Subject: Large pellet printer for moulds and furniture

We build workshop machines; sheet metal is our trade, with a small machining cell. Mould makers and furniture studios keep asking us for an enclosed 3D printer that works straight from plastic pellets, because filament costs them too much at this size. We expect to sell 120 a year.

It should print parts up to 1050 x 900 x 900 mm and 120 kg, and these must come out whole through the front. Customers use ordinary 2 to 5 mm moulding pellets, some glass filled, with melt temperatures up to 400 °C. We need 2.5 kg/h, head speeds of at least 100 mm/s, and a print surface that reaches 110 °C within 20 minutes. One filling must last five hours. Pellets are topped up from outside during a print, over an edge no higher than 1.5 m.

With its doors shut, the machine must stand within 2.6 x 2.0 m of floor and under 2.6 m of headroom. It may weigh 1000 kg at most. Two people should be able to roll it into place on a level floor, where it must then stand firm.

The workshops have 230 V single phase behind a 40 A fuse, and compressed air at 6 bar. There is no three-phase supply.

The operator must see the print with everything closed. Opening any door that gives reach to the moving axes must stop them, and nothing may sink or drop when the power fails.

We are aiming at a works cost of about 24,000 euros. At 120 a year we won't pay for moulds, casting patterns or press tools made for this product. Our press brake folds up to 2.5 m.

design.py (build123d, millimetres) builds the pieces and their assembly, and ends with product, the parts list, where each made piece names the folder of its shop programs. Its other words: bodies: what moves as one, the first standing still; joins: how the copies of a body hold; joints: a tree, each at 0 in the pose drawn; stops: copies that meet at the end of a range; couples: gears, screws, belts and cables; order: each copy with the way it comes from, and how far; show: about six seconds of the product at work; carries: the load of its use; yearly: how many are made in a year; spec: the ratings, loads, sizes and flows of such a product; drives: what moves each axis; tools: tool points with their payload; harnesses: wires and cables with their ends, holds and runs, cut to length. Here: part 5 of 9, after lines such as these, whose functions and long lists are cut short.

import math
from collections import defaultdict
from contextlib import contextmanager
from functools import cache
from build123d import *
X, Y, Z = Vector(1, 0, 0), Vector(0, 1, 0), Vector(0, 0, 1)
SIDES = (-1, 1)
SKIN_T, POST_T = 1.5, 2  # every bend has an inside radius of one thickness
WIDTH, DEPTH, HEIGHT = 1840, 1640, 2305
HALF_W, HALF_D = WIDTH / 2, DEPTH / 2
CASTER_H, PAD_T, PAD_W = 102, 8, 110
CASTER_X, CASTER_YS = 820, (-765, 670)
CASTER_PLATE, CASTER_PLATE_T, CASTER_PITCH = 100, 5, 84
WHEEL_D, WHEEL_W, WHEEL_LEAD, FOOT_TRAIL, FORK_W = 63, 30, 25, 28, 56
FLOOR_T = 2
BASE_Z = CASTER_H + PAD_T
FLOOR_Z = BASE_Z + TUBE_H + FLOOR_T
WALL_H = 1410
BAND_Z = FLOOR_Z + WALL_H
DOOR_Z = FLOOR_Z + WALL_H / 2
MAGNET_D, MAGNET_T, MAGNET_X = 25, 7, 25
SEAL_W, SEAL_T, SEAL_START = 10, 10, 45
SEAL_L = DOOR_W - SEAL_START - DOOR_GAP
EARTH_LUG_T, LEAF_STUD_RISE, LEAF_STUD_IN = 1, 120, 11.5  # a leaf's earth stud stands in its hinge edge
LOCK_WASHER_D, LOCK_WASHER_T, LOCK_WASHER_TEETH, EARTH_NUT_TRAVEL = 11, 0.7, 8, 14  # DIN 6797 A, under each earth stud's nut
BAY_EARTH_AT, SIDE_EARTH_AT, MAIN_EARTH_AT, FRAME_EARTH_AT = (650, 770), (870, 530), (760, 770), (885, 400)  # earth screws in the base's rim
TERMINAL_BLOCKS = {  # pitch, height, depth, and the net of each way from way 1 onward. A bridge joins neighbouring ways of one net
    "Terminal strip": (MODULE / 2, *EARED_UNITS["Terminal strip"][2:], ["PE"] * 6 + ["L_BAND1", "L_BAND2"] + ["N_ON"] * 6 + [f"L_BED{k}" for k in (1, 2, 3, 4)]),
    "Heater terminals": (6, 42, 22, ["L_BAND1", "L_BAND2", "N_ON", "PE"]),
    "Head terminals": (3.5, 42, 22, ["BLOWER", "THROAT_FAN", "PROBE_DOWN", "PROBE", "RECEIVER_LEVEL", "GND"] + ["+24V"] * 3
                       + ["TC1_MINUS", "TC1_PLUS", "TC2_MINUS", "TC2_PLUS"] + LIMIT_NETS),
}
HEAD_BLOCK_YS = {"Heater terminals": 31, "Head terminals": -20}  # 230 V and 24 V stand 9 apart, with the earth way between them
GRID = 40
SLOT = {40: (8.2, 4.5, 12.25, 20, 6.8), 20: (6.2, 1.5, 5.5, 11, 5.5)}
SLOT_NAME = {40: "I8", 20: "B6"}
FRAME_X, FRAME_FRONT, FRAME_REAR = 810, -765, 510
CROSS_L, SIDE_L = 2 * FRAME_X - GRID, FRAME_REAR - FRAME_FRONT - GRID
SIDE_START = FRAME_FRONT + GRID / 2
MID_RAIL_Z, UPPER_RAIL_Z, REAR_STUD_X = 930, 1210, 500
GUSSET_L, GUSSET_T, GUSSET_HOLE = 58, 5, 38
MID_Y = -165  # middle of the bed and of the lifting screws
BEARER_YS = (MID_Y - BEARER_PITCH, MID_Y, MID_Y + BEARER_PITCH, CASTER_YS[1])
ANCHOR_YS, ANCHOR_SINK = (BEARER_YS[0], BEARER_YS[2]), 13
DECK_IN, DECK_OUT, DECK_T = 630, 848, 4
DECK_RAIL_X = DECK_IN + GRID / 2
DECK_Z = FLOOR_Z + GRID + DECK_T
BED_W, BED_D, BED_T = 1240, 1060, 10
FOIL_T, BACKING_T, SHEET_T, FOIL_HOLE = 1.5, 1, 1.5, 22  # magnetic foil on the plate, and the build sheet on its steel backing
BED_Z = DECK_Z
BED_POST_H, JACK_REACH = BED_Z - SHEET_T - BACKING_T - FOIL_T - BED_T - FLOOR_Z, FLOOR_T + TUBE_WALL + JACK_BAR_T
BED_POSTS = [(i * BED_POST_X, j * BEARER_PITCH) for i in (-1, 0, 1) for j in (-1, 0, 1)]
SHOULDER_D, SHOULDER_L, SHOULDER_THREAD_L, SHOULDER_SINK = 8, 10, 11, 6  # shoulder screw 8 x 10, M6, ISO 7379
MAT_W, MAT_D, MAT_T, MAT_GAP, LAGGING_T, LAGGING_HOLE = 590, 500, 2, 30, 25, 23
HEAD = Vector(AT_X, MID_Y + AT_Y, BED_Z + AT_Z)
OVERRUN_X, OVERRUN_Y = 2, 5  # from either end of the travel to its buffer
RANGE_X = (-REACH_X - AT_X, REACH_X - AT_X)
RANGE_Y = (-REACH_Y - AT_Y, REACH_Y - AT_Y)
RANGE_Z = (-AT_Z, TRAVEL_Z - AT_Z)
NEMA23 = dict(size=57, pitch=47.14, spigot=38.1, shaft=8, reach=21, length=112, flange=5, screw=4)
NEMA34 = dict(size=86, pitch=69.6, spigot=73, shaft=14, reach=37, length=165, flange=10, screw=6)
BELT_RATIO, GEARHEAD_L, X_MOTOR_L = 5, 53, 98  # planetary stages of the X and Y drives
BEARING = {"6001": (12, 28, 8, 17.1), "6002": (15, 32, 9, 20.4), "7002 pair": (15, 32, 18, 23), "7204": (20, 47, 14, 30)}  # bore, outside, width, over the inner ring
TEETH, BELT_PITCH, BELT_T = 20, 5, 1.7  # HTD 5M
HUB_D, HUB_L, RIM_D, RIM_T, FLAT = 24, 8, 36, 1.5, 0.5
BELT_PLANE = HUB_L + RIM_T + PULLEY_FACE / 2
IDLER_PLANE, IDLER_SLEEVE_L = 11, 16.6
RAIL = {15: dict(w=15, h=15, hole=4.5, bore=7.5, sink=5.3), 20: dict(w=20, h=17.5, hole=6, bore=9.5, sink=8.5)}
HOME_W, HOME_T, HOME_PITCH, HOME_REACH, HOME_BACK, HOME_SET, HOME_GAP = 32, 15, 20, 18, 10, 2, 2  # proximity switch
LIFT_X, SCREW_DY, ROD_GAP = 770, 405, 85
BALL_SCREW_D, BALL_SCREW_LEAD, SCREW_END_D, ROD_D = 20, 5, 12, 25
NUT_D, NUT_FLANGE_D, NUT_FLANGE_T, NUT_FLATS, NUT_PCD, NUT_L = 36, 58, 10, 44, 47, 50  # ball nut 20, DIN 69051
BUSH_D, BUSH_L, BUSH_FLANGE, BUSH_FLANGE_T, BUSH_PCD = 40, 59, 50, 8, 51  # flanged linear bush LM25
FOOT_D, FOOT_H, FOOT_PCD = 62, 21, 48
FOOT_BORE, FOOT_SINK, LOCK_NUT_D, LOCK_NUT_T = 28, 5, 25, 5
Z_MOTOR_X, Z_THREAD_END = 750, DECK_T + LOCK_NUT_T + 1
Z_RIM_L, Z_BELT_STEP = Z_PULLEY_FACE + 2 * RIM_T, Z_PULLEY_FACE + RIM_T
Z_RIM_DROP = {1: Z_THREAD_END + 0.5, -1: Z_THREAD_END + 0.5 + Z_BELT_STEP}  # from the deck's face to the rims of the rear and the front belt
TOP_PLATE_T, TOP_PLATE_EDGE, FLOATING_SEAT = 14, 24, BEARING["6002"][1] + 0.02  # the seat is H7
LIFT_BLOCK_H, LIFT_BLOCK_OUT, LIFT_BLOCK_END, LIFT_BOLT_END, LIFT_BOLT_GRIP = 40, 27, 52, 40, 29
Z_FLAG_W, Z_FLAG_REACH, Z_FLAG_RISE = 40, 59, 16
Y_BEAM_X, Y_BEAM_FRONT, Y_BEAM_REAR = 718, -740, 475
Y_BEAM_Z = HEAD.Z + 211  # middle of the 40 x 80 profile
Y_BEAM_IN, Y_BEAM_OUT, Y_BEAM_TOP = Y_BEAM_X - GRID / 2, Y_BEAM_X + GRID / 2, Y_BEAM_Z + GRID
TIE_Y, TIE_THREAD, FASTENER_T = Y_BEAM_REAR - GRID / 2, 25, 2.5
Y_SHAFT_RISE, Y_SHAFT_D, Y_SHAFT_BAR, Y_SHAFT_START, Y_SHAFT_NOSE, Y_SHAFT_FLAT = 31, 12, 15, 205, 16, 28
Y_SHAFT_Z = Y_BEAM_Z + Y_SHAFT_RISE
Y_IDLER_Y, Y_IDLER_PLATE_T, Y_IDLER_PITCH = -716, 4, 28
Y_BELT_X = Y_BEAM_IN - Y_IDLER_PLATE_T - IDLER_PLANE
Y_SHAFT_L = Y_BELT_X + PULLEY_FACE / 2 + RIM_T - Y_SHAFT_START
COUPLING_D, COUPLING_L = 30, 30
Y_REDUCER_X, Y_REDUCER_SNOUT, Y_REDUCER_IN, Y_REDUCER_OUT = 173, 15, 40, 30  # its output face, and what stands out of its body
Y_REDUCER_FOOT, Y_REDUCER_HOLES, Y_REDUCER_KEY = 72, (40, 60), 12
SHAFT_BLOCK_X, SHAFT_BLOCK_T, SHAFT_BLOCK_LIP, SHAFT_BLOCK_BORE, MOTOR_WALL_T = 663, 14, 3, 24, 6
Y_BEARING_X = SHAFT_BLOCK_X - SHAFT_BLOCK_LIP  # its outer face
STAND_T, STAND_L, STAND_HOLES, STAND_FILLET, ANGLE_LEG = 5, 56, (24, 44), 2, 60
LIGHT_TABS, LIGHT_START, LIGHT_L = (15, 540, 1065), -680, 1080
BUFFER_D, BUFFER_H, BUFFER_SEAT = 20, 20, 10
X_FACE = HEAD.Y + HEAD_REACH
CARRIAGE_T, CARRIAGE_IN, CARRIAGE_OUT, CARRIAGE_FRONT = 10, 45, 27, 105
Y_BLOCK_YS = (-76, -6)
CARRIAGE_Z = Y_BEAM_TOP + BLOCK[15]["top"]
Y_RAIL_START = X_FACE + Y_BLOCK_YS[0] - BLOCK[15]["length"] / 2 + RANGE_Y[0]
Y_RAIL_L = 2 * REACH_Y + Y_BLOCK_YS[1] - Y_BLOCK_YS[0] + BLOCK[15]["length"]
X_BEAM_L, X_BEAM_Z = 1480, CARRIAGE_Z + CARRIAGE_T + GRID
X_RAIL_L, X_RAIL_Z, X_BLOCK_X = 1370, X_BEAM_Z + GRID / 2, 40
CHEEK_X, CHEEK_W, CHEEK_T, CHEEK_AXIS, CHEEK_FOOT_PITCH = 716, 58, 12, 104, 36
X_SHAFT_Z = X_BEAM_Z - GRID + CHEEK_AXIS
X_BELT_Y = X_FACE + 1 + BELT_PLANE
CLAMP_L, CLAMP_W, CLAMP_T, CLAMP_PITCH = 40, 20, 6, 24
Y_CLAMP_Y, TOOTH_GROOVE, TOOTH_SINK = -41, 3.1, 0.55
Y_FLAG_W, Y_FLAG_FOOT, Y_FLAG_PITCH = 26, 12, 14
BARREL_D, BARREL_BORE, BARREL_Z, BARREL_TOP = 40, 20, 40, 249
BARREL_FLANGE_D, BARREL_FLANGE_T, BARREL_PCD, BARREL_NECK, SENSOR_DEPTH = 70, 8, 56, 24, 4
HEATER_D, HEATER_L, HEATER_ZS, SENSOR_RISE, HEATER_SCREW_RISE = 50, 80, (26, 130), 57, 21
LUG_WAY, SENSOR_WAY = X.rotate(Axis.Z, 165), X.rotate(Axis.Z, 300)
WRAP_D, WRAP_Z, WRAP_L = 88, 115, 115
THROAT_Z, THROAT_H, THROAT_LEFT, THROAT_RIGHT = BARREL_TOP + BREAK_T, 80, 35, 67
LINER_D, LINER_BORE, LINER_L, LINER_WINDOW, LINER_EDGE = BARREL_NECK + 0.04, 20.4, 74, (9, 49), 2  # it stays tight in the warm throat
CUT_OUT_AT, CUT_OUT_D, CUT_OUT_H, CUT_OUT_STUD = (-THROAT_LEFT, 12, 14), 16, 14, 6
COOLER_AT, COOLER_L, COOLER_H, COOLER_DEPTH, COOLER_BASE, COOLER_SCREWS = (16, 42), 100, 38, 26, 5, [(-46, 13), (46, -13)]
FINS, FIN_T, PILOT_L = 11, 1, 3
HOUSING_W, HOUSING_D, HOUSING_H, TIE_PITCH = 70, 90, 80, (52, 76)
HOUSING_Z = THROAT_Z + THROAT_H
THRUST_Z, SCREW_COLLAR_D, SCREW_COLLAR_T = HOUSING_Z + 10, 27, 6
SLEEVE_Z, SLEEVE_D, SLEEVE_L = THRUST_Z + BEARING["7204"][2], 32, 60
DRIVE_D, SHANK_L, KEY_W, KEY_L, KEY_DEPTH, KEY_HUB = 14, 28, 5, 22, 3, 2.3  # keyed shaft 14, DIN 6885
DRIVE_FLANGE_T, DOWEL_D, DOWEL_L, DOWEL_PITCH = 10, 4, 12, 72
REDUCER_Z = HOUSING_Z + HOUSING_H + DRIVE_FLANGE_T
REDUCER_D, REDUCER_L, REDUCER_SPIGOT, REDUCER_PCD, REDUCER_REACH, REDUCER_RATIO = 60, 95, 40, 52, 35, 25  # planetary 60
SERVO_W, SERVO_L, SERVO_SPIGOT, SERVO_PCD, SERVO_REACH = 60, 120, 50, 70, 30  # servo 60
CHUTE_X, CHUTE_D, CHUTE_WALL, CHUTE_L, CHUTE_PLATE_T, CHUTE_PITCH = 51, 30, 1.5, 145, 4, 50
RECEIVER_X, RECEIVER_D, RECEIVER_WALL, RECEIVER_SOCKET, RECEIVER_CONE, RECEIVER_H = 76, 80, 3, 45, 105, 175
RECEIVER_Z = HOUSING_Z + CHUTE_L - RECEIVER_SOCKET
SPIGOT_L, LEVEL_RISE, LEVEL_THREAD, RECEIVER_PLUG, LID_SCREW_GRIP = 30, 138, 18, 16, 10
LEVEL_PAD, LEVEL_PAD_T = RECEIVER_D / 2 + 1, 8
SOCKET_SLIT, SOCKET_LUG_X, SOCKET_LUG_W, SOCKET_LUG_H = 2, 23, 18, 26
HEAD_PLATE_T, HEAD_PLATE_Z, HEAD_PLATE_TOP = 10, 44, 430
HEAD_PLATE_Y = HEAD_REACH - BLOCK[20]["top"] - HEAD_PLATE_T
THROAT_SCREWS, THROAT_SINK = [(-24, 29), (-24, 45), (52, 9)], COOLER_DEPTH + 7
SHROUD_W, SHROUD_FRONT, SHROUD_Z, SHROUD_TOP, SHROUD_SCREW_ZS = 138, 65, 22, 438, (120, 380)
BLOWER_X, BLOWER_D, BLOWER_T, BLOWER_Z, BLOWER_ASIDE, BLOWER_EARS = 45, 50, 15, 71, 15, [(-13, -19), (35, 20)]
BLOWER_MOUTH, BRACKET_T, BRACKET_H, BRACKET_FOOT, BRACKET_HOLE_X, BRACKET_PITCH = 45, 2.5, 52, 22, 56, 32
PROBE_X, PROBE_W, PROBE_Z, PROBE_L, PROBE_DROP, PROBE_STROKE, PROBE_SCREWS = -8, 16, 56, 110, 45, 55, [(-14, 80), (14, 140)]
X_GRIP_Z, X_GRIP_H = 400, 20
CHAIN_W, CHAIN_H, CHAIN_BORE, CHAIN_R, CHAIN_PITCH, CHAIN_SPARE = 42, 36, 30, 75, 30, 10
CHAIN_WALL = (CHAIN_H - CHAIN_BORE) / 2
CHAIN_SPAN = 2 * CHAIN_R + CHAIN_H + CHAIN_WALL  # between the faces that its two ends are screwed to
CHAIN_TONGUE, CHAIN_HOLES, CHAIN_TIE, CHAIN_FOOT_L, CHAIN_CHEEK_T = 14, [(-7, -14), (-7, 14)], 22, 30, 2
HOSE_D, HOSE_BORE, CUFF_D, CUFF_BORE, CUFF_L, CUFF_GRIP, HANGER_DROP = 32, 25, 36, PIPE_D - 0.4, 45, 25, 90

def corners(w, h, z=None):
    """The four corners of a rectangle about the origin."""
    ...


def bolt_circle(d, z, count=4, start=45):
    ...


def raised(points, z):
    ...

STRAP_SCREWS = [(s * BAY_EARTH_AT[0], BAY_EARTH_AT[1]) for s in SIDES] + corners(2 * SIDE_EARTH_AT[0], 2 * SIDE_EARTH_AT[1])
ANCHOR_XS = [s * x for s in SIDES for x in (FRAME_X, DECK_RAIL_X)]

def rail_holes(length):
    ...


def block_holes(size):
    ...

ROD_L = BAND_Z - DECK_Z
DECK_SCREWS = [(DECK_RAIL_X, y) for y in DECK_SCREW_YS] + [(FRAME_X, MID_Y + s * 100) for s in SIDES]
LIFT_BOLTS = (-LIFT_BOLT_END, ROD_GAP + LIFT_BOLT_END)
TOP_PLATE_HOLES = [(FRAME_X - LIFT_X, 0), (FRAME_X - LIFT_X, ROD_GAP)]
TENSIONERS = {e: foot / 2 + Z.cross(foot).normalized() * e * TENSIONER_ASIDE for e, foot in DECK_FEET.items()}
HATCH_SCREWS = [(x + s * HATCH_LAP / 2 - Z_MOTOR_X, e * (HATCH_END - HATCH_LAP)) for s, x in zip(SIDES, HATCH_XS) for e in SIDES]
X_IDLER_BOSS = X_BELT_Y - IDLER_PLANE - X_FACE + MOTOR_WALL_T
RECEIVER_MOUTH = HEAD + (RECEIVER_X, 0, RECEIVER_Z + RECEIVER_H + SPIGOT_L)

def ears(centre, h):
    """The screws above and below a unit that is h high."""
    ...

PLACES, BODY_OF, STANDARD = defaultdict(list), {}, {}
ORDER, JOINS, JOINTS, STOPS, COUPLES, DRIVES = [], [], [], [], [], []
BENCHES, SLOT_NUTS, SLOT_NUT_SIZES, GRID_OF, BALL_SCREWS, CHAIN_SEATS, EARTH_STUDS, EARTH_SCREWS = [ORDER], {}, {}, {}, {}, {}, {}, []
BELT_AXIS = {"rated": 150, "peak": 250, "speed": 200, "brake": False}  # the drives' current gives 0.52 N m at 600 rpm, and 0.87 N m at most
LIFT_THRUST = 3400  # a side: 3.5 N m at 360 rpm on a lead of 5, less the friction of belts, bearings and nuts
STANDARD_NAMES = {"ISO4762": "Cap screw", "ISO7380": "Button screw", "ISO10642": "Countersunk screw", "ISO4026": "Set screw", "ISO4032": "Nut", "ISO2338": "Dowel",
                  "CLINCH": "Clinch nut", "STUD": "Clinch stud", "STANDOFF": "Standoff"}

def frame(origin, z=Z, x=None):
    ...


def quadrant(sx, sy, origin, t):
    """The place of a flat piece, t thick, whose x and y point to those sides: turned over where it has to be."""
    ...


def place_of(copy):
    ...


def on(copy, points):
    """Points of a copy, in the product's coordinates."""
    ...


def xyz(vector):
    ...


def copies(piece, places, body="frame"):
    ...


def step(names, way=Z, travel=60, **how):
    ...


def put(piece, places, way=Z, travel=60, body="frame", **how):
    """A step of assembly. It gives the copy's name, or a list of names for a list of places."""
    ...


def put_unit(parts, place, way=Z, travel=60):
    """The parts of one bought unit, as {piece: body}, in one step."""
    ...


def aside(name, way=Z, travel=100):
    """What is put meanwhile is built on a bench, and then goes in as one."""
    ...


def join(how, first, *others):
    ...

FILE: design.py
def fasten(kind, points, way, body="frame", via=()):
    """Standard parts at the points, with their heads toward way. Via: the further moves by which they are brought there, from the hole outward."""
    standard, size = kind.split()
    piece = f"{STANDARD_NAMES[standard]} {size}"
    STANDARD[piece] = kind
    comes_from = -way if standard in ("STUD", "STANDOFF") else way  # these are pressed in from the sheet's far side
    travel = int(size.partition("x")[2] or 2 * int(size[1:])) + 2
    how = {"path": [xyz(move) for move in (comes_from * travel, *via)]} if via else {}
    return put(piece, [frame(q, way) for q in points], comes_from, travel, body, **how)


def clinch(kind, sheet, points, way):
    join("press", sheet, *fasten(kind, points, way, BODY_OF[sheet]))


def put_profile(piece, start, along, across, way=Z, travel=100, body="frame", grid=GRID):
    """A slotted profile. All of its slot nuts are slid in before it goes on."""
    [name] = copies(piece, frame(start, along, across), body)
    GRID_OF[name] = grid
    with aside(name + " with nuts", way, travel):
        step([name])
        step(SLOT_NUTS.setdefault(name, []), along, CROSS_L + GRID)
    return name


def bolt_to(profile, kind, points, way, grip, via=(), bar=False):
    """Screws into slot nuts, or into one tapped bar. The points lie on the profile's face, and the heads bear grip above it."""
    points, thread = [Vector(q) for q in points], int(kind.split()[1].partition("x")[0][1:])
    size, seats, holes = f"{SLOT_NAME[GRID_OF[profile]]} M{thread}", points, (1, 0)
    if bar:
        seats, holes = [(points[0] + points[-1]) / 2], (len(points), round((points[1] - points[0]).length))
    nut = f"Slot bar {size} {holes[0]}x{holes[1]}" if bar else f"Slot nut {size}"
    SLOT_NUT_SIZES[nut] = (GRID_OF[profile], thread, *holes)
    SLOT_NUTS[profile] += copies(nut, [frame(q, way, Plane(place_of(profile)).z_dir) for q in seats], BODY_OF[profile])
    return fasten(kind, [q + way * grip for q in points], way, BODY_OF[profile], via)


def set_screw(hub, shaft_d, z, kind="ISO4026 M4x6", flat=FLAT):
    """A set screw on the hub's +x side, with its tip on the shaft or its flat."""
    reach = shaft_d / 2 - flat + int(kind.partition("x")[2])
    return fasten(kind, on(hub, [(reach, 0, z)]), Plane(place_of(hub)).x_dir, BODY_OF[hub])


def joint(name, kind, parent, at, axis, moves=None, **more):
    JOINTS.append({"name": name, "type": kind, "on": parent, "moves": moves or name, "at": xyz(at), "axis": xyz(axis), **more})
    return moves or name


def put_bearing(number, place, shaft, seat, way, travel=60, floats=False):
    inner, outer = put_unit({f"Bearing {number} inner ring": BODY_OF[shaft], f"Bearing {number} outer ring": BODY_OF[seat]}, place, way, travel)
    join("press", inner, shaft)
    if not floats:
        join("press", outer, seat)


def put_circlip(size, place, grooved, way):
    join("snap", put(f"Circlip {size}", place, way, 40, BODY_OF[grooved]), grooved)


def put_home_sensor(profile, at, out, toward, advance=0):
    """A proximity switch on a profile's face, with its screws about the point at. Advance: how far it is set toward its flag."""
    put("Home sensor", frame(Vector(at) + toward * advance, out, toward.cross(out)), out, 20, BODY_OF[profile])
    holes = [Vector(at) + toward.cross(out) * s * HOME_PITCH / 2 for s in SIDES]
    if GRID_OF[profile] == GRID:
        bolt_to(profile, "ISO4762 M4x25", holes, out, HOME_T, bar=True)
    else:  # one screw in each of a stud's two slots
        bolt_to(profile, "ISO4762 M4x20", holes, out, HOME_T, [out * 100, Z * WALL_H])


def put_earth_stud(sheet, at, way):
    """Pressed into the bare sheet, and masked for coating. Its nut clamps the earth wire's lug."""
    [stud] = fasten("STUD M6x12", [at], way, BODY_OF[sheet])
    join("press", sheet, stud)
    put("Nut with lock washer", frame(at + way * (SKIN_T + EARTH_LUG_T), way), way, EARTH_NUT_TRAVEL, BODY_OF[sheet])
    EARTH_STUDS[sheet] = stud


def put_earth_screw(host, at, way, kind="ISO7380 M4x6"):
    """It clamps an earth wire's lug on a spot that is kept bare of paint or anodising."""
    if host in GRID_OF:
        return bolt_to(host, "ISO7380 M5x12", [at], way, EARTH_LUG_T)[0]
    return fasten(kind, [Vector(at) + way * EARTH_LUG_T], way, BODY_OF[host])[0]


def put_hose_end(spigot, mouth, way, clamp_way):
    cuff = put("Hose cuff", frame(mouth, way), way, CUFF_L, BODY_OF[spigot])
    join("press", cuff, spigot)
    join("clamp", cuff, put("Hose clamp", frame(mouth - way * CUFF_GRIP / 2, way, clamp_way), way, CUFF_L, BODY_OF[spigot]))


HAND, END = {-1: "left", 1: "right"}, {-1: "front", 1: "rear"}


def build_base():
    tubes = [put(piece, Rot(0, 0, turn) * Pos(0, -reach, BASE_Z), Z, 150) for piece, reach, turn in
             [("Base front tube", HALF_D, 0), ("Base side tube", HALF_W, 90), ("Base rear tube", HALF_D, 180), ("Base side tube", HALF_W, 270)]]
    bearers = []
    for k, y in enumerate(BEARER_YS[:3], 1):
        with aside(f"bed bearer {k}", Z, 150):
            bearers.append(put("Base bearer", Pos(0, y, BASE_Z)))
            join("weld", bearers[-1], put("Jack bar", Pos(0, y, FLOOR_Z - JACK_REACH), X, WIDTH))
    bearers.append(put("Bay bearer", Pos(0, BEARER_YS[3], BASE_Z), Z, 150))
    for side in tubes[1::2]:
        join("weld", side, *tubes[::2], *bearers)
    casters = {(sx, sy): Pos(sx * CASTER_X, y, 0) for sx in SIDES for sy, y in zip(SIDES, CASTER_YS)}
    for (sx, sy), place in casters.items():
        join("weld", put("Caster pad", place * Pos(0, 0, CASTER_H), -Z), tubes[2 - sx], tubes[0] if sy < 0 else bearers[-1])
    floor = put("Floor sheet", Pos(0, 0, FLOOR_Z - FLOOR_T))
    join("weld", floor, *tubes, *bearers)  # stitched from below
    EARTH_SCREWS.extend(fasten("ISO4762 M6x16", raised([MAIN_EARTH_AT, FRAME_EARTH_AT, *STRAP_SCREWS], FLOOR_Z + EARTH_LUG_T), Z))  # each clamps one lug on a spot that is kept bare
    for (sx, sy), place in casters.items():
        swivel = joint(f"{END[sy]} {HAND[sx]} caster", "hinge", "frame", place.position, Z, holds_by="hand")
        hub = place.position + Vector(0, -WHEEL_LEAD, WHEEL_D / 2)
        wheel = joint(f"{END[sy]} {HAND[sx]} wheel", "hinge", swivel, hub, X)
        names = copies("Caster plate", place) + copies("Caster wheel", frame(hub, X), wheel)
        step(names + [copies(piece, at, swivel)[0] for piece, at in
                      [("Caster body", place), ("Caster foot", place * Pos(0, FOOT_TRAIL)), ("Caster thumb wheel", place * Pos(0, FOOT_TRAIL))]], -Z)
        fasten("ISO7380 M8x12", on(names[0], corners(CASTER_PITCH, CASTER_PITCH, CASTER_H - CASTER_PLATE_T)), -Z)


def gusset(corner, along, up, rail, post, packing=0):
    """A gusset between a rail, which runs from the corner along, and a post, which runs from it up."""
    corner, narrow = Vector(corner) + up * packing, min(GRID_OF[rail], GRID_OF[post]) < GRID
    put("Narrow gusset" if narrow else "Gusset", frame(corner, up, along), (along + up).normalized(), 20)
    for member, at, way, grip in ((rail, corner + along * GUSSET_HOLE - up * packing, up, GUSSET_T + packing), (post, corner + up * GUSSET_HOLE, along, GUSSET_T)):
        kind = "M5x10" if GRID_OF[member] < GRID else "M5x16" if narrow else f"M8x{grip + 11}"
        bolt_to(member, "ISO4762 " + kind, [at], way, grip, [way * GUSSET_L])


def build_lift(s, rails):
    """One side's deck with its motor, two screws and two rods, built aside and lowered onto the floor rails."""
    rotor = joint(f"{HAND[s]} z motor", "hinge", "frame", (s * Z_MOTOR_X, MID_Y, DECK_Z), Z)
    motor_at, blocks = frame((s * Z_MOTOR_X, MID_Y, DECK_Z), -Z, X), []
    with aside(f"{HAND[s]} lift", Z, 100):
        put("Deck", quadrant(s, 1, (s * Z_MOTOR_X, MID_Y, DECK_Z - DECK_T), DECK_T))
        case, shaft = put_unit({"Z motor case": "frame", "Z motor shaft": rotor}, motor_at)
        fasten("ISO4762 M6x16", on(case, corners(NEMA34["pitch"], NEMA34["pitch"], -NEMA34["flange"])), Z)
        driver = put("Z motor pulley", motor_at * Pos(0, 0, Z_RIM_DROP[1] - HUB_L), -Z, body=rotor)
        set_screw(driver, NEMA34["shaft"], HUB_L / 2, flat=0)
        for e in SIDES:
            foot_at = Vector(s * LIFT_X, MID_Y + e * SCREW_DY, DECK_Z)
            rod_at, lift = foot_at + Y * e * ROD_GAP, Z * (Y_BEAM_Z - DECK_Z)
            spindle = joint(f"{END[e]} {HAND[s]} z screw", "hinge", "frame", foot_at, Z)
            screw, nut = copies("Ball screw", Pos(foot_at), spindle) + copies("Ball nut", Pos(foot_at + lift), "gantry")
            with aside(f"{END[e]} {HAND[s]} screw foot"):
                foot = put("Screw foot", Pos(foot_at))
                put_bearing("7002 pair", Pos(foot_at), screw, foot, -Z)
            fasten("ISO4762 M4x20", on(foot, bolt_circle(FOOT_PCD, FOOT_H - FOOT_SINK)), Z)
            step([screw, nut])
            put("Lock nut", Pos(foot_at), -Z, body=spindle)
            put("Screw key", Pos(foot_at), Y, 10, spindle)
            BALL_SCREWS[s, e] = screw
            level = -Z * (Z_RIM_DROP[e] + Z_RIM_L / 2)
            driven = put("Z screw pulley", frame(foot_at + level - Z * e * (Z_RIM_L / 2 + HUB_L), Z * e, X * e), -Z, body=spindle)
            set_screw(driven, SCREW_END_D, HUB_L / 2, flat=0)
            stem = motor_at.position + (s * TENSIONERS[e].X, TENSIONERS[e].Y, -DECK_T)
            roller = joint(f"{END[e]} {HAND[s]} tensioner", "hinge", "frame", stem, Z)
            [tensioner] = copies("Tensioner wheel", frame(stem - Z * (Z_RIM_DROP[e] - DECK_T), -Z, X), roller)
            step([tensioner, *copies(f"{END[e].title()} tensioner spindle", frame(stem, -Z, X))], -Z)
            fasten("ISO7380 M8x16", [stem + Z * DECK_T], Z)
            belt = put("Z belt", frame(motor_at.position + level, Z * s * e, foot_at - motor_at.position), in_place="wound")
            rod = put("Guide rod", Pos(rod_at))
            fasten("ISO4762 M8x20", [rod_at - Z * DECK_T], -Z)
            bush_low = rod_at + lift - Z * BUSH_FLANGE_T
            if e < 0:
                low = put("Stop collar", frame(bush_low + Z * RANGE_Z[0], -Z, X * -s), Z, ROD_L)
            with aside(f"{END[e]} {HAND[s]} lift block", Z, 350):
                blocks.append(put("Lift block", quadrant(s, e, foot_at + lift, LIFT_BLOCK_H), body="gantry"))
                bush = put("Linear bush", Pos(rod_at + lift), -Z, body="gantry")
                fasten("ISO4762 M5x20", on(bush, bolt_circle(BUSH_PCD, -BUSH_FLANGE_T)), -Z, "gantry")
            fasten("ISO4762 M6x20", on(nut, bolt_circle(NUT_PCD, -NUT_FLANGE_T)), -Z, "gantry")
            if e < 0:
                high = put("Stop collar", frame(bush_low + Z * (RANGE_Z[1] + BUSH_L), Z, X * -s), Z, 150)
                for collar, end in zip((low, high), RANGE_Z):
                    join("clamp", collar, rod)
                    STOPS.append({"joint": "z axis", "at": end, "between": [bush, collar]})
            COUPLES.append({"follows": spindle, "drive": "z axis", "ratio": -360 / BALL_SCREW_LEAD, "between": [screw, nut], "unit": True})
            COUPLES.append({"follows": rotor, "drive": spindle, "between": [driver, driven], "belt": belt})
            COUPLES.append({"follows": roller, "drive": spindle, "between": [tensioner, driven], "belt": belt})
        put("Deck cover", quadrant(s, 1, motor_at.position, SKIN_T), path=[xyz(Z * 6), xyz(X * -s * 150)])
        fasten("ISO7380 M4x6", [motor_at.position + (s * x, y, SKIN_T) for x, y in HATCH_SCREWS], Z)
    for rail, x in zip(rails, (FRAME_X, DECK_RAIL_X)):
        bolt_to(rail, "ISO7380 M5x14", [(s * x, y, DECK_Z - DECK_T) for u, y in DECK_SCREWS if u == x], Z, DECK_T)
    # 3.5 N m at 360 rpm and 8.5 N m at rest, on a lead of 5 at 90%
    DRIVES.append({"joint": "z axis", "by": [case, shaft], "rated": LIFT_THRUST, "peak": 2 * LIFT_THRUST, "speed": 30, "brake": True})
    return blocks


def build_frame():
    """Floor rails, lifts, posts and rails. It gives the lift blocks and the top side rails of each side."""
    low, top, inner = FLOOR_Z + GRID / 2, BAND_Z - GRID / 2, FRAME_X - GRID / 2
    floor_rails, blocks, top_rails = {}, {}, {}
    for s in SIDES:
        floor_rails[s] = [put_profile("Floor rail", (s * x, SIDE_START, low), Y, -X) for x in (FRAME_X, DECK_RAIL_X)]
    fasten("ISO4762 M8x35", [(x, y, FLOOR_Z + GRID - ANCHOR_SINK) for x in ANCHOR_XS for y in ANCHOR_YS], Z)
    rails = {(y, low): put_profile("Cross rail", (-inner, y, low), X, Y) for y in (FRAME_FRONT, FRAME_REAR)}
    for s in SIDES:
        blocks[s] = build_lift(s, floor_rails[s])
    posts = {(s, y): put_profile("Frame post", (s * FRAME_X, y, FLOOR_Z), Z, X) for s in SIDES for y in (FRAME_FRONT, FRAME_REAR)}
    studs = {s: put_profile("Rear stud", (s * REAR_STUD_X, FRAME_REAR, FLOOR_Z + GRID), Z, X) for s in SIDES}
    for y, z in [(FRAME_REAR, MID_RAIL_Z), (FRAME_REAR, UPPER_RAIL_Z), (FRAME_REAR, top), (FRAME_FRONT, top)]:
        rails[y, z] = put_profile("Cross rail", (-inner, y, z), X, Y, Y * math.copysign(1, y))
    for s in SIDES:
        for (y, z), rail in rails.items():
            for up in [Z] * (z < top) + [-Z] * (z > low):
                gusset(Vector(s * inner, y, z) + up * GRID / 2, X * -s, up, rail, posts[s, y], packing=DECK_T * ((y, z) == (FRAME_REAR, low)))
        for e in SIDES:
            for z, up in ((low, Z), (MID_RAIL_Z, -Z)):
                gusset(Vector(s * REAR_STUD_X + e * GRID / 2, FRAME_REAR, z) + up * GRID / 2, X * e, up, rails[FRAME_REAR, z], studs[s])
        x = s * FRAME_X
        lower = put_profile("Lower side stud", (x, MID_Y, FLOOR_Z + GRID), Z, X, grid=20)
        middle = put_profile("Middle side rail", (x, SIDE_START, MID_RAIL_Z), Y, X, X * s, grid=20)
        upper = put_profile("Upper side stud", (x, MID_Y, MID_RAIL_Z + GRID / 2), Z, X, grid=20)
        top_rails[s] = put_profile("Top side rail", (x, SIDE_START, top), Y, X)
        put_home_sensor(upper, (x - s * GRID / 4, MID_Y, Y_BEAM_Z + RANGE_Z[1] + GRID / 2 + Z_FLAG_RISE + HOME_GAP + HOME_REACH), X * -s, -Z)
        put_home_sensor(lower, (x - s * GRID / 4, MID_Y, Y_BEAM_Z + RANGE_Z[0] + GRID / 2 + Z_FLAG_RISE - POST_T - HOME_GAP - HOME_REACH), X * -s, Z)  # the lower limit
        gusset((x, MID_Y + GRID / 2, top - GRID / 2), Y, -Z, top_rails[s], upper)
        for e, y in zip(SIDES, (FRAME_FRONT, FRAME_REAR)):
            end, stud = y - e * GRID / 2, MID_Y + e * GRID / 2
            gusset((x, end, low + GRID / 2), Y * -e, Z, floor_rails[s][0], posts[s, y], packing=DECK_T)
            gusset((x, end, top - GRID / 2), Y * -e, -Z, top_rails[s], posts[s, y])
            for up, member in ((Z, upper), (-Z, lower)):
                gusset(Vector(x, end, MID_RAIL_Z) + up * GRID / 2, Y * -e, up, middle, posts[s, y])
                gusset(Vector(x, stud, MID_RAIL_Z) + up * GRID / 2, Y * e, up, middle, member)
    for z in (low, top):
        seats = [(s * MAGNET_X, FRAME_FRONT - GRID / 2, z) for s in SIDES]
        put("Door magnet", [frame(q, -Y) for q in seats], -Y)
        bolt_to(rails[FRAME_FRONT, z], "ISO10642 M5x16", seats, -Y, MAGNET_T - 1, bar=True)
        lands = [(s * (SEAL_START + SEAL_L / 2), FRAME_FRONT - GRID / 2, z + math.copysign(GRID / 4, DOOR_Z - z)) for s in SIDES]
        join("glue", rails[FRAME_FRONT, z], *put("Door seal", [frame(q, -Y, X) for q in lands], -Y))
    return blocks, top_rails


def build_bed():
    bed, top = Pos(0, MID_Y, FLOOR_Z), Pos(0, MID_Y, BED_Z - SHEET_T)
    for k, (x, y) in enumerate(BED_POSTS, 1):
        with aside(f"bed post {k}"):
            put("Bed post", bed * Pos(x, y))
            put("Jack nut", bed * Pos(x, y), -Z)
    join("rests", put("Bed lagging", bed), "Floor sheet-1")
    with aside("bed"):
        plate = put("Bed plate", bed * Pos(0, 0, BED_POST_H))
        foil = put("Magnetic foil", place_of(plate) * Pos(0, 0, BED_T))
        join("glue", plate, foil, *put("Heater mat", [quadrant(sx, sy, bed.position + Z * (BED_POST_H - MAT_T), MAT_T) for sx in SIDES for sy in SIDES], -Z))
    put("Shoulder screw", [place_of(plate) * Pos(x, y, -SHOULDER_SINK) for x, y in BED_POSTS])
    with aside("build sheet"):
        backing = put("Sheet backing", top * Pos(0, 0, -BACKING_T))
        join("glue", backing, put("Build sheet", top))
    join("magnet", backing, foil)


def put_idler(name, place, parent, screw):
    way = Plane(place).z_dir
    wheel = put_unit({"Idler wheel": joint(name, "hinge", parent, place.position, way), "Idler sleeve": parent}, place, way)[0]
    fasten(screw, [place.position + way * IDLER_SLEEVE_L], way, parent, [way * IDLER_PLANE])
    return wheel


def bolt_rail(rail, beam, size, length, kind):
    """A screw in every second hole."""
    bolt_to(beam, kind, on(rail, [(x, 0, 0) for x in rail_holes(length)[::2]]), Plane(place_of(rail)).z_dir, RAIL[size]["h"] - RAIL[size]["sink"], bar=True)


def build_y_drive():
    """The motor turns each line shaft through a reducer. The tie beam slides into the Y beams from behind. It gives each side's pulley."""
    rotor, pulleys = joint("y motor", "hinge", "gantry", (0, TIE_Y, Y_SHAFT_Z), X), {}
    with aside("Y drive", Y, 200):
        tie = put_profile("Tie beam", (-Y_BEAM_IN, TIE_Y, Y_BEAM_Z - GRID / 2), X, Y, body="gantry")
        stand = put("Y motor stand", Pos(NEMA23["length"] / 2, TIE_Y, Y_BEAM_Z), body="gantry")
        bolt_to(tie, "ISO4762 M8x16", on(stand, [(x, 0, 0) for x in STAND_HOLES]), Z, STAND_T, bar=True)
        motor = put_unit({"Y motor case": "gantry", "Y motor shaft": rotor}, frame((NEMA23["length"] / 2, TIE_Y, Y_SHAFT_Z), X, Z), -X)
        fasten("ISO4762 M4x10", on(motor[0], corners(NEMA23["pitch"], NEMA23["pitch"], -NEMA23["flange"])), -X, "gantry")
        for s in SIDES:
            along = frame((0, TIE_Y, Y_SHAFT_Z), X * s, Z)
            line = joint(f"{HAND[s]} y shaft", "hinge", "gantry", (s * Y_REDUCER_X, TIE_Y, Y_SHAFT_Z), X)
            first = put("Motor coupling", along * Pos(0, 0, Y_REDUCER_X - GEARHEAD_L - Y_REDUCER_IN - 1 - COUPLING_L / 2), X * s, body=rotor)
            case, inlet, output = put_unit({"Y reducer case": "gantry", "Y reducer input": rotor, "Y reducer output": line}, along * Pos(0, 0, Y_REDUCER_X), X * s)
            bolt_to(tie, "ISO4762 M8x16", on(case, [(-Y_SHAFT_RISE, 0, z) for z in Y_REDUCER_HOLES]), Z, STAND_T, bar=True)
            second = put("Shaft coupling", along * Pos(0, 0, Y_SHAFT_START - 1 - COUPLING_L / 2), X * s, body=line)
            stand = put("Y bearing stand", frame((s * SHAFT_BLOCK_X, TIE_Y, Y_BEAM_Z), Z, X * -s), body="gantry")
            bolt_to(tie, "ISO4762 M8x16", on(stand, [(x, 0, 0) for x in STAND_HOLES]), Z, STAND_T, bar=True)
            rod = put("Y shaft", along * Pos(0, 0, Y_SHAFT_START), X * s, Y_SHAFT_L, line)
            put_bearing("6001", along * Pos(0, 0, Y_BEARING_X - BEARING["6001"][2]), rod, stand, X * s)
            put_circlip(28, along * Pos(0, 0, Y_BEARING_X), stand, X * s)
            put_circlip(12, along * Pos(0, 0, Y_BEARING_X), rod, X * s)
            pulleys[s] = put("Y pulley", along * Pos(0, 0, Y_BELT_X - BELT_PLANE), X * s, body=line)
            set_screw(pulleys[s], Y_SHAFT_D, HUB_L / 2)
            join("clamp", first, motor[1], inlet)
            join("clamp", second, output, rod)
            clip = put("End fastener", frame((s * Y_BEAM_IN, TIE_Y, Y_BEAM_Z - GRID / 2), X * -s, Y), X * s, body="gantry")
            fasten("ISO7380 M8x25", on(clip, [(0, 0, -SLOT[GRID][1] - FASTENER_T)]), X * s, "gantry")
            geared = {"follows": rotor, "drive": line, "ratio": BELT_RATIO} if s < 0 else {"follows": line, "drive": rotor, "ratio": 1 / BELT_RATIO}
            COUPLES.append({**geared, "between": [inlet, output][::-s], "unit": True})
    DRIVES.append({"joint": "y axis", "by": motor, **BELT_AXIS})
    return pulleys

def build_gantry(lift_blocks, top_rails):
    """The Y beams with their drive, rails and carriages, and the lifts' top plates. It gives each side's cheek."""
    joint("z axis", "slide", "frame", (LIFT_X, MID_Y, Y_BEAM_Z), Z, "gantry", range=list(RANGE_Z), after={"probe": PROBE_STROKE})
    beams = {}
    for s in SIDES:
        beam = beams[s] = put_profile("Y beam", (s * Y_BEAM_X, Y_BEAM_FRONT, Y_BEAM_Z), Y, -X, X * -s, body="gantry")
        for block in lift_blocks[s]:
            bolt_to(beam, "ISO4762 M8x40", on(block, [(Y_BEAM_OUT - LIFT_X, y, LIFT_BLOCK_H / 2) for y in LIFT_BOLTS]), X * s, LIFT_BOLT_GRIP, bar=True)
        flag = put("Z flag", frame((s * Y_BEAM_OUT, MID_Y, Y_BEAM_Z + GRID / 2), Z, X * s), body="gantry", path=[xyz(Y * 100), xyz(X * s * 200)])
        bolt_to(beam, "ISO7380 M5x12", on(flag, [(0, e * HOME_PITCH / 2, 0) for e in SIDES]), X * s, POST_T, [X * s * 10, Y * 100], bar=True)
    put_home_sensor(beams[1], (Y_BEAM_OUT, X_FACE + RANGE_Y[1] - OVERRUN_Y + Y_CLAMP_Y + Y_FLAG_W / 2 - HOME_GAP, Y_BEAM_Z + GRID / 2), X, Z, HOME_SET)
    pulleys = build_y_drive()
    joint("y axis", "slide", "gantry", (Y_BEAM_X, X_FACE, CARRIAGE_Z), Y, "beam", range=list(RANGE_Y))
    cheeks = {}
    for s, beam in beams.items():
        inward, face = X * -s, s * Y_BEAM_IN
        rail = put("Y rail", frame((s * Y_BEAM_X, Y_RAIL_START, Y_BEAM_TOP), Z, Y), body="gantry")
        bolt_rail(rail, beam, 15, Y_RAIL_L, "ISO4762 M4x20")
        facing = (Y * -s, Y)  # no grease nipple faces the belt grip or the flag
        blocks = put("Y block", [frame((s * Y_BEAM_X, X_FACE + y, Y_BEAM_TOP), Z, way) for y, way in zip(Y_BLOCK_YS, facing)], -Y, 700, "beam")
        seats = [(s * Y_BEAM_X, y, Y_BEAM_TOP) for y in (Y_RAIL_START - BUFFER_D / 2, Y_RAIL_START + Y_RAIL_L + BUFFER_D / 2)]
        buffers = put("Y buffer", [Pos(q) for q in seats], body="gantry")
        bolt_to(beam, "ISO4762 M5x20", seats, Z, BUFFER_SEAT)
        STOPS.extend({"joint": "y axis", "at": end, "between": list(pair)} for end, *pair in zip(RANGE_Y, blocks, buffers))
        light = put("Light bar", frame((face, LIGHT_START + LIGHT_L / 2, Y_BEAM_Z), inward, Y * -s), inward, body="gantry")
        bolt_to(beam, "ISO7380 M5x12", on(light, [(x - LIGHT_L / 2, GRID / 2, 0) for x in LIGHT_TABS]), inward, 1)
        plate = put("Y idler plate", frame((face, Y_IDLER_Y, Y_SHAFT_Z), inward, Y * -s), inward, body="gantry")
        bolt_to(beam, "ISO7380 M5x14", [(face, Y_IDLER_Y + e * Y_IDLER_PITCH / 2, Y_BEAM_Z - GRID / 2) for e in SIDES], inward, Y_IDLER_PLATE_T, bar=True)
        idler = put_idler(f"{HAND[s]} y idler", place_of(plate) * Pos(0, 0, Y_IDLER_PLATE_T), "gantry", "ISO7380 M6x20")
        with aside(f"{HAND[s]} Y carriage"):
            carriage = put(f"{HAND[s].title()} Y carriage", Pos(s * Y_BEAM_X, X_FACE, CARRIAGE_Z), body="beam")
            if s > 0:
                flag = put("Y flag", place_of(carriage) * Pos(CARRIAGE_OUT, Y_CLAMP_Y, CARRIAGE_T / 2), X, body="beam")
                fasten("ISO7380 M4x8", on(flag, [(SKIN_T, e * Y_FLAG_PITCH / 2, 0) for e in SIDES]), X, "beam")
            cheeks[s] = put("Cheek", Pos(s * CHEEK_X, X_FACE, CARRIAGE_Z + CARRIAGE_T), body="beam")
            fasten("ISO4762 M6x16", on(cheeks[s], [(e * CHEEK_FOOT_PITCH / 2, -CHEEK_T / 2, 6.5 - CARRIAGE_T) for e in SIDES]), -Z, "beam")
            grip = put("Y belt grip", frame((s * Y_BELT_X, X_FACE + Y_CLAMP_Y, CARRIAGE_Z), Z, X * s), -Z, body="beam")
            fasten("ISO4762 M4x20", on(grip, [(0, e * CLAMP_PITCH / 2, CARRIAGE_T) for e in SIDES]), Z, "beam")
        fasten("ISO4762 M5x12", [q + Z * (CARRIAGE_T - 5.5) for block in blocks for q in on(block, block_holes(15))], Z, "beam")
        belt = put("Y belt", frame((s * Y_BELT_X, Y_IDLER_Y, Y_SHAFT_Z), X, Y), body="gantry", in_place="wound")
        COUPLES.append({"follows": BODY_OF[idler], "drive": BODY_OF[pulleys[s]], "between": [idler, pulleys[s]], "belt": belt})
        if s < 0:
            COUPLES.append({"follows": BODY_OF[pulleys[s]], "drive": "y axis", "ratio": -360 / (TEETH * BELT_PITCH), "between": [pulleys[s], grip], "belt": belt})
    for s, rail in top_rails.items():
        for e in SIDES:
            screw_top = Vector(s * LIFT_X, MID_Y + e * SCREW_DY, BAND_Z)
            plate = copies("Top plate", quadrant(s, e, screw_top, TOP_PLATE_T))
            put_bearing("6002", Pos(screw_top), BALL_SCREWS[s, e], *plate, Z, floats=True)
            step(plate)
            bolt_to(rail, "ISO4762 M8x25", [screw_top + Vector(s * u, e * v) for u, v in TOP_PLATE_HOLES], Z, TOP_PLATE_T, bar=True)
            fasten("ISO4762 M8x25", [screw_top + Vector(0, e * ROD_GAP, TOP_PLATE_T)], Z)
    return cheeks


def build_x_axis(cheeks):
    """The X beam with its rail and drive, and the head plate."""
    joint("x axis", "slide", "beam", (HEAD.X, X_FACE, X_RAIL_Z), X, "head", range=list(RANGE_X))
    with aside("X beam"):
        beam = put_profile("X beam", (-X_BEAM_L / 2, X_FACE + GRID / 2, X_BEAM_Z), X, Y, body="beam")
        rail = put("X rail", frame((-X_RAIL_L / 2, X_FACE, X_RAIL_Z), -Y, X), -Y, body="beam")
        bolt_rail(rail, beam, 20, X_RAIL_L, "ISO4762 M5x20")
        blocks = put("X block", [frame((HEAD.X + s * X_BLOCK_X, X_FACE, X_RAIL_Z), -Y, X * s) for s in SIDES], X, 800, "head")  # their grease nipples stand beside the head plate
        put_home_sensor(beam, (CHEEK_X - (CHEEK_W + HOME_W) / 2 - HOME_GAP, X_FACE, X_BEAM_Z - GRID / 2), -Y, Z, -HOME_SET)  # it senses the right block
    bolt_to(beam, "ISO4762 M8x20", [(x, X_FACE, X_BEAM_Z + z) for x, z in corners(2 * CHEEK_X, GRID)], -Y, CHEEK_T - 3)
    for s, block, end in zip(SIDES, blocks, RANGE_X):
        buffer = put("X buffer", frame((s * (CHEEK_X - CHEEK_W / 2), X_FACE - 7, X_RAIL_Z - 16), X * -s, Y), -Y, body="beam")
        join("glue", buffer, cheeks[s])
        STOPS.append({"joint": "x axis", "at": end, "between": [block, buffer]})
    ends = {s: frame((s * CHEEK_X, X_FACE - MOTOR_WALL_T, X_SHAFT_Z), Y, Z if s > 0 else X) for s in SIDES}
    rotor = joint("x motor", "hinge", "beam", ends[1].position, Y)
    case, shaft = put_unit({"X motor case": "beam", "X motor shaft": rotor}, ends[1], -Y)
    plate = put("X idler plate", ends[-1], -Y, body="beam")
    fasten("ISO4762 M5x16", on(case, bolt_circle(REDUCER_PCD, MOTOR_WALL_T)), Y, "beam")
    fasten("ISO4762 M4x10", on(plate, corners(NEMA23["pitch"], NEMA23["pitch"], -NEMA23["flange"])), -Y, "beam")
    driver = put("X pulley", ends[1] * Pos(0, 0, MOTOR_WALL_T + 1), Y, body=rotor)
    set_screw(driver, DRIVE_D, HUB_L / 2, flat=0)
    idler = put_idler("x idler", ends[-1] * Pos(0, 0, X_IDLER_BOSS), "beam", "ISO7380 M6x25")
    plate = put("Head plate", frame(HEAD + Y * HEAD_PLATE_Y, -Y, X), -Y, body="head")
    fasten("ISO4762 M5x12", [q - Y * (HEAD_PLATE_T - 5.5) for block in blocks for q in on(block, block_holes(20))], -Y, "head")
    grip = put("X belt grip", Pos(HEAD + (0, HEAD_PLATE_Y + HEAD_PLATE_T, X_GRIP_Z)), body="head")
    fasten("ISO4762 M5x16", on(plate, [(s * CLAMP_PITCH / 2, X_GRIP_Z, -5.5) for s in SIDES]), -Y, "head")
    belt = put("X belt", frame((-CHEEK_X, X_BELT_Y, X_SHAFT_Z), Y, X), body="beam", in_place="wound")
    COUPLES.append({"follows": rotor, "drive": "x axis", "ratio": 360 / (TEETH * BELT_PITCH), "between": [driver, grip], "belt": belt})
    COUPLES.append({"follows": "x idler", "drive": rotor, "between": [idler, driver], "belt": belt})
    DRIVES.append({"joint": "x axis", "by": [case, shaft], **BELT_AXIS})


def build_head():
    def level(z):
        return Pos(HEAD + Z * z)

    joint("screw", "hinge", "head", HEAD + Z * THRUST_Z, Z)
    rotor = joint("screw motor", "hinge", "head", HEAD + Z * (REDUCER_Z + REDUCER_L), Z)
    with aside("extruder", -Y):
        throat = put("Feed throat", level(THROAT_Z), body="head")
        join("press", throat, put("Feed liner", level(HOUSING_Z - PILOT_L - LINER_L), Z, THROAT_H, "head"))
        put("Heat break", level(BARREL_TOP), -Z, body="head")
        barrel = put("Barrel", level(0), -Z, body="head")
        fasten("ISO4762 M6x30", on(barrel, bolt_circle(BARREL_PCD, BARREL_TOP - BARREL_FLANGE_T)), -Z, "head")
        put("Barrel cap", level(0), -Z, body="head")
        put("Nozzle", level(0), -Z, body="head")
        join("clamp", barrel, *put("Band heater", [level(z) for z in HEATER_ZS], -Z, 220, "head"))
        put("Thermocouple", [frame(HEAD + SENSOR_WAY * (BARREL_D / 2) + Z * (z + SENSOR_RISE), SENSOR_WAY, Z) for z in HEATER_ZS], SENSOR_WAY, body="head")
        join("tie", put("Barrel wrap", level(WRAP_Z), body="head", in_place="wound"), "Band heater-2")
        put("Centring ring", level(HOUSING_Z), body="head")
        screw = put("Extruder screw", level(0), Z, 320, "screw")
        [housing] = copies("Thrust housing", level(HOUSING_Z), "head")
        put_bearing("7204", level(THRUST_Z), screw, housing, Z)
        put("Parallel key", level(SLEEVE_Z + SHANK_L / 2), X, body="screw")
        sleeve = put("Drive sleeve", level(SLEEVE_Z), body="screw")
        set_screw(sleeve, DRIVE_D, SHANK_L / 2, flat=KEY_DEPTH - KEY_W)
        step([housing], Z, 100)
        clinch(f"ISO2338 {DOWEL_D}x{DOWEL_L}", housing, on(housing, [(0, s * DOWEL_PITCH / 2, HOUSING_H + DOWEL_D - DOWEL_L) for s in SIDES]), Z)
        with aside("screw drive"):
            case, output, inlet = put_unit({"Reducer case": "head", "Reducer output": "screw", "Reducer input": rotor}, level(REDUCER_Z))
            lid = put("Drive flange", level(HOUSING_Z + HOUSING_H), -Z, body="head")
            fasten("ISO4762 M5x12", on(lid, bolt_circle(REDUCER_PCD, 5.5)), -Z, "head")
            put("Parallel key", level(REDUCER_Z - REDUCER_REACH + SHANK_L / 2), X, body="screw")
            motor = put_unit({"Screw motor case": "head", "Screw motor shaft": rotor}, frame(HEAD + Z * (REDUCER_Z + REDUCER_L), -Z, X))
            fasten("ISO4762 M5x16", on(case, bolt_circle(SERVO_PCD, REDUCER_L + 8)), Z, "head")
            join("clamp", inlet, motor[1])
        fasten("ISO4762 M6x100", on(lid, corners(*TIE_PITCH, DRIVE_FLANGE_T)), Z, "head")
        with aside("chute"):
            foot = put("Chute plate", Pos(HEAD + (CHUTE_X, 0, HOUSING_Z)), body="head")
            chute = put("Chute", place_of(foot), body="head")
            join("weld", foot, chute)
        fasten("ISO4762 M4x12", on(foot, [(0, s * CHUTE_PITCH / 2, CHUTE_PLATE_T) for s in SIDES]), Z, "head")
        with aside("receiver"):
            cup = put("Receiver", Pos(HEAD + (CHUTE_X, 0, RECEIVER_Z)), body="head")
            for s, kind in zip(SIDES, ("ISO4762 M4x25", "ISO4032 M4")):
                fasten(kind, on(cup, [(SOCKET_LUG_X, s * SOCKET_LUG_W / 2, SOCKET_LUG_H / 2)]), Y * s, "head")
        join("clamp", cup, chute)
        gauge = put("Level sensor", frame(HEAD + (RECEIVER_X, LEVEL_PAD, RECEIVER_Z + LEVEL_RISE), Y), Y, body="head")
        put("Level sensor nut", place_of(gauge) * Pos(0, 0, -LEVEL_PAD_T - 4), body="head", path=[xyz(-Y * 20), xyz(Z * 80)])
        plug = put("Receiver lid", Pos(RECEIVER_MOUTH - Z * SPIGOT_L), body="head")
        for s in SIDES:
            [pad] = on(plug, [(0, s * (RECEIVER_D + 1) / 2, -RECEIVER_PLUG / 2)])
            fasten("ISO7380 M4x16", [pad], Y * s, "head")
            fasten("ISO4032 M4", [pad - Y * s * LID_SCREW_GRIP], Y * -s, "head", [Z * 60])
        put_hose_end(plug, RECEIVER_MOUTH, Z, -Y)
    fasten("ISO4762 M6x70", on(throat, [(x, THROAT_SINK - HOUSING_D / 2, z) for x, z in THROAT_SCREWS]), -Y, "head")
    cooler = put("Throat cooler", frame(*on(throat, [(COOLER_AT[0], COOLER_DEPTH - HOUSING_D / 2, COOLER_AT[1])]), -Y, X), -Y, body="head")
    fasten("ISO4762 M4x12", on(cooler, raised(COOLER_SCREWS, COOLER_BASE)), -Y, "head")
    for s in SIDES:
        bracket = put("Blower bracket", frame(HEAD + Z * BLOWER_Z, Z * s, X * s), -Z, body="head")
        fasten("ISO4762 M4x10", on(bracket, [(BRACKET_HOLE_X, HEAD_PLATE_Y - BRACKET_T, e * BRACKET_PITCH / 2) for e in SIDES]), -Y, "head")
        blower = put("Blower", frame(HEAD + (s * BLOWER_X, 0, BLOWER_Z), Z, X * s), X * s, body="head")
        with aside(f"{HAND[s]} blower duct", X * s):
            duct = put("Blower duct", frame(HEAD, Z, X * s), body="head")
            join("weld", duct, put("Duct cover", place_of(duct), Y * s, body="head"))
        fasten("ISO4762 M3x20", on(blower, [(BLOWER_T + strap, y, z) for strap, (y, z) in zip((BRACKET_T, 0), BLOWER_EARS)]), X * s, "head")
    probe_at = HEAD + (PROBE_X, HEAD_PLATE_Y + HEAD_PLATE_T + PROBE_W / 2, 0)
    probe = put_unit({"Probe case": "head", "Probe plunger": joint("probe", "slide", "head", probe_at + Z * PROBE_Z, Z, range=[0, PROBE_STROKE])}, Pos(probe_at), Y)
    fasten("ISO4762 M4x10", on(probe[0], [(x, 3 - PROBE_W / 2, z) for x, z in PROBE_SCREWS]), Y, "head")
    put("Thermal cut-out", frame(*on("Feed throat-1", [CUT_OUT_AT]), -X, Z), -X, body="head")
    for piece, y in HEAD_BLOCK_YS.items():
        block = put(piece, frame(HEAD + (-HOUSING_W / 2, y, HOUSING_Z + HOUSING_H / 2), -X, -Y), -X, body="head")
        fasten("ISO7380 M4x8", on(block, raised(ears((0, 0), TERMINAL_BLOCKS[piece][1]), 3)), -X, "head")
    COUPLES.append({"follows": rotor, "drive": "screw", "ratio": REDUCER_RATIO, "between": [inlet, output], "unit": True})
    # 1.27 N m at 3000 rpm through 25:1 at 94%; the peak is the reducer's limit
    DRIVES.append({"joint": "screw", "by": motor, "rated": 29, "peak": 44, "speed": 720, "brake": False})
    DRIVES.append({"joint": "probe", "by": probe, "rated": 10, "peak": 18, "speed": 50, "brake": True})


def fit_shroud():
    shroud = put("Shroud", Pos(HEAD), -Y, 140, "head")
    for s in SIDES:
        fasten("ISO7380 M4x8", on(shroud, [(s * SHROUD_W / 2, HEAD_PLATE_Y + HEAD_PLATE_T / 2, z) for z in SHROUD_SCREW_ZS]), X * s, "head")


def put_chain(piece, axis, place, offset, fixed, moving, via=()):
    """A chain and its moving end, each screwed to the copy that carries it."""
    start, stop = place * frame((0, -CHAIN_H / 2, 0), Y, X), place * frame((offset, CHAIN_SPAN - CHAIN_H / 2, 0), -Y, X)
    chain, end = copies(piece, place, BODY_OF[fixed]) + copies("Chain end", stop, BODY_OF[moving])
    step([chain, end], in_place="wound")
    for kind, copy, at in (("ISO7380 M4x6", chain, start), ("ISO10642 M4x8", end, stop)):
        fasten(kind, [(at * Pos(q)).position for q in raised(CHAIN_HOLES, CHAIN_WALL)], Plane(at).z_dir, BODY_OF[copy], via)
    CHAIN_SEATS[axis] = {fixed: start, end: stop * Pos(0, 0, CHAIN_WALL)}
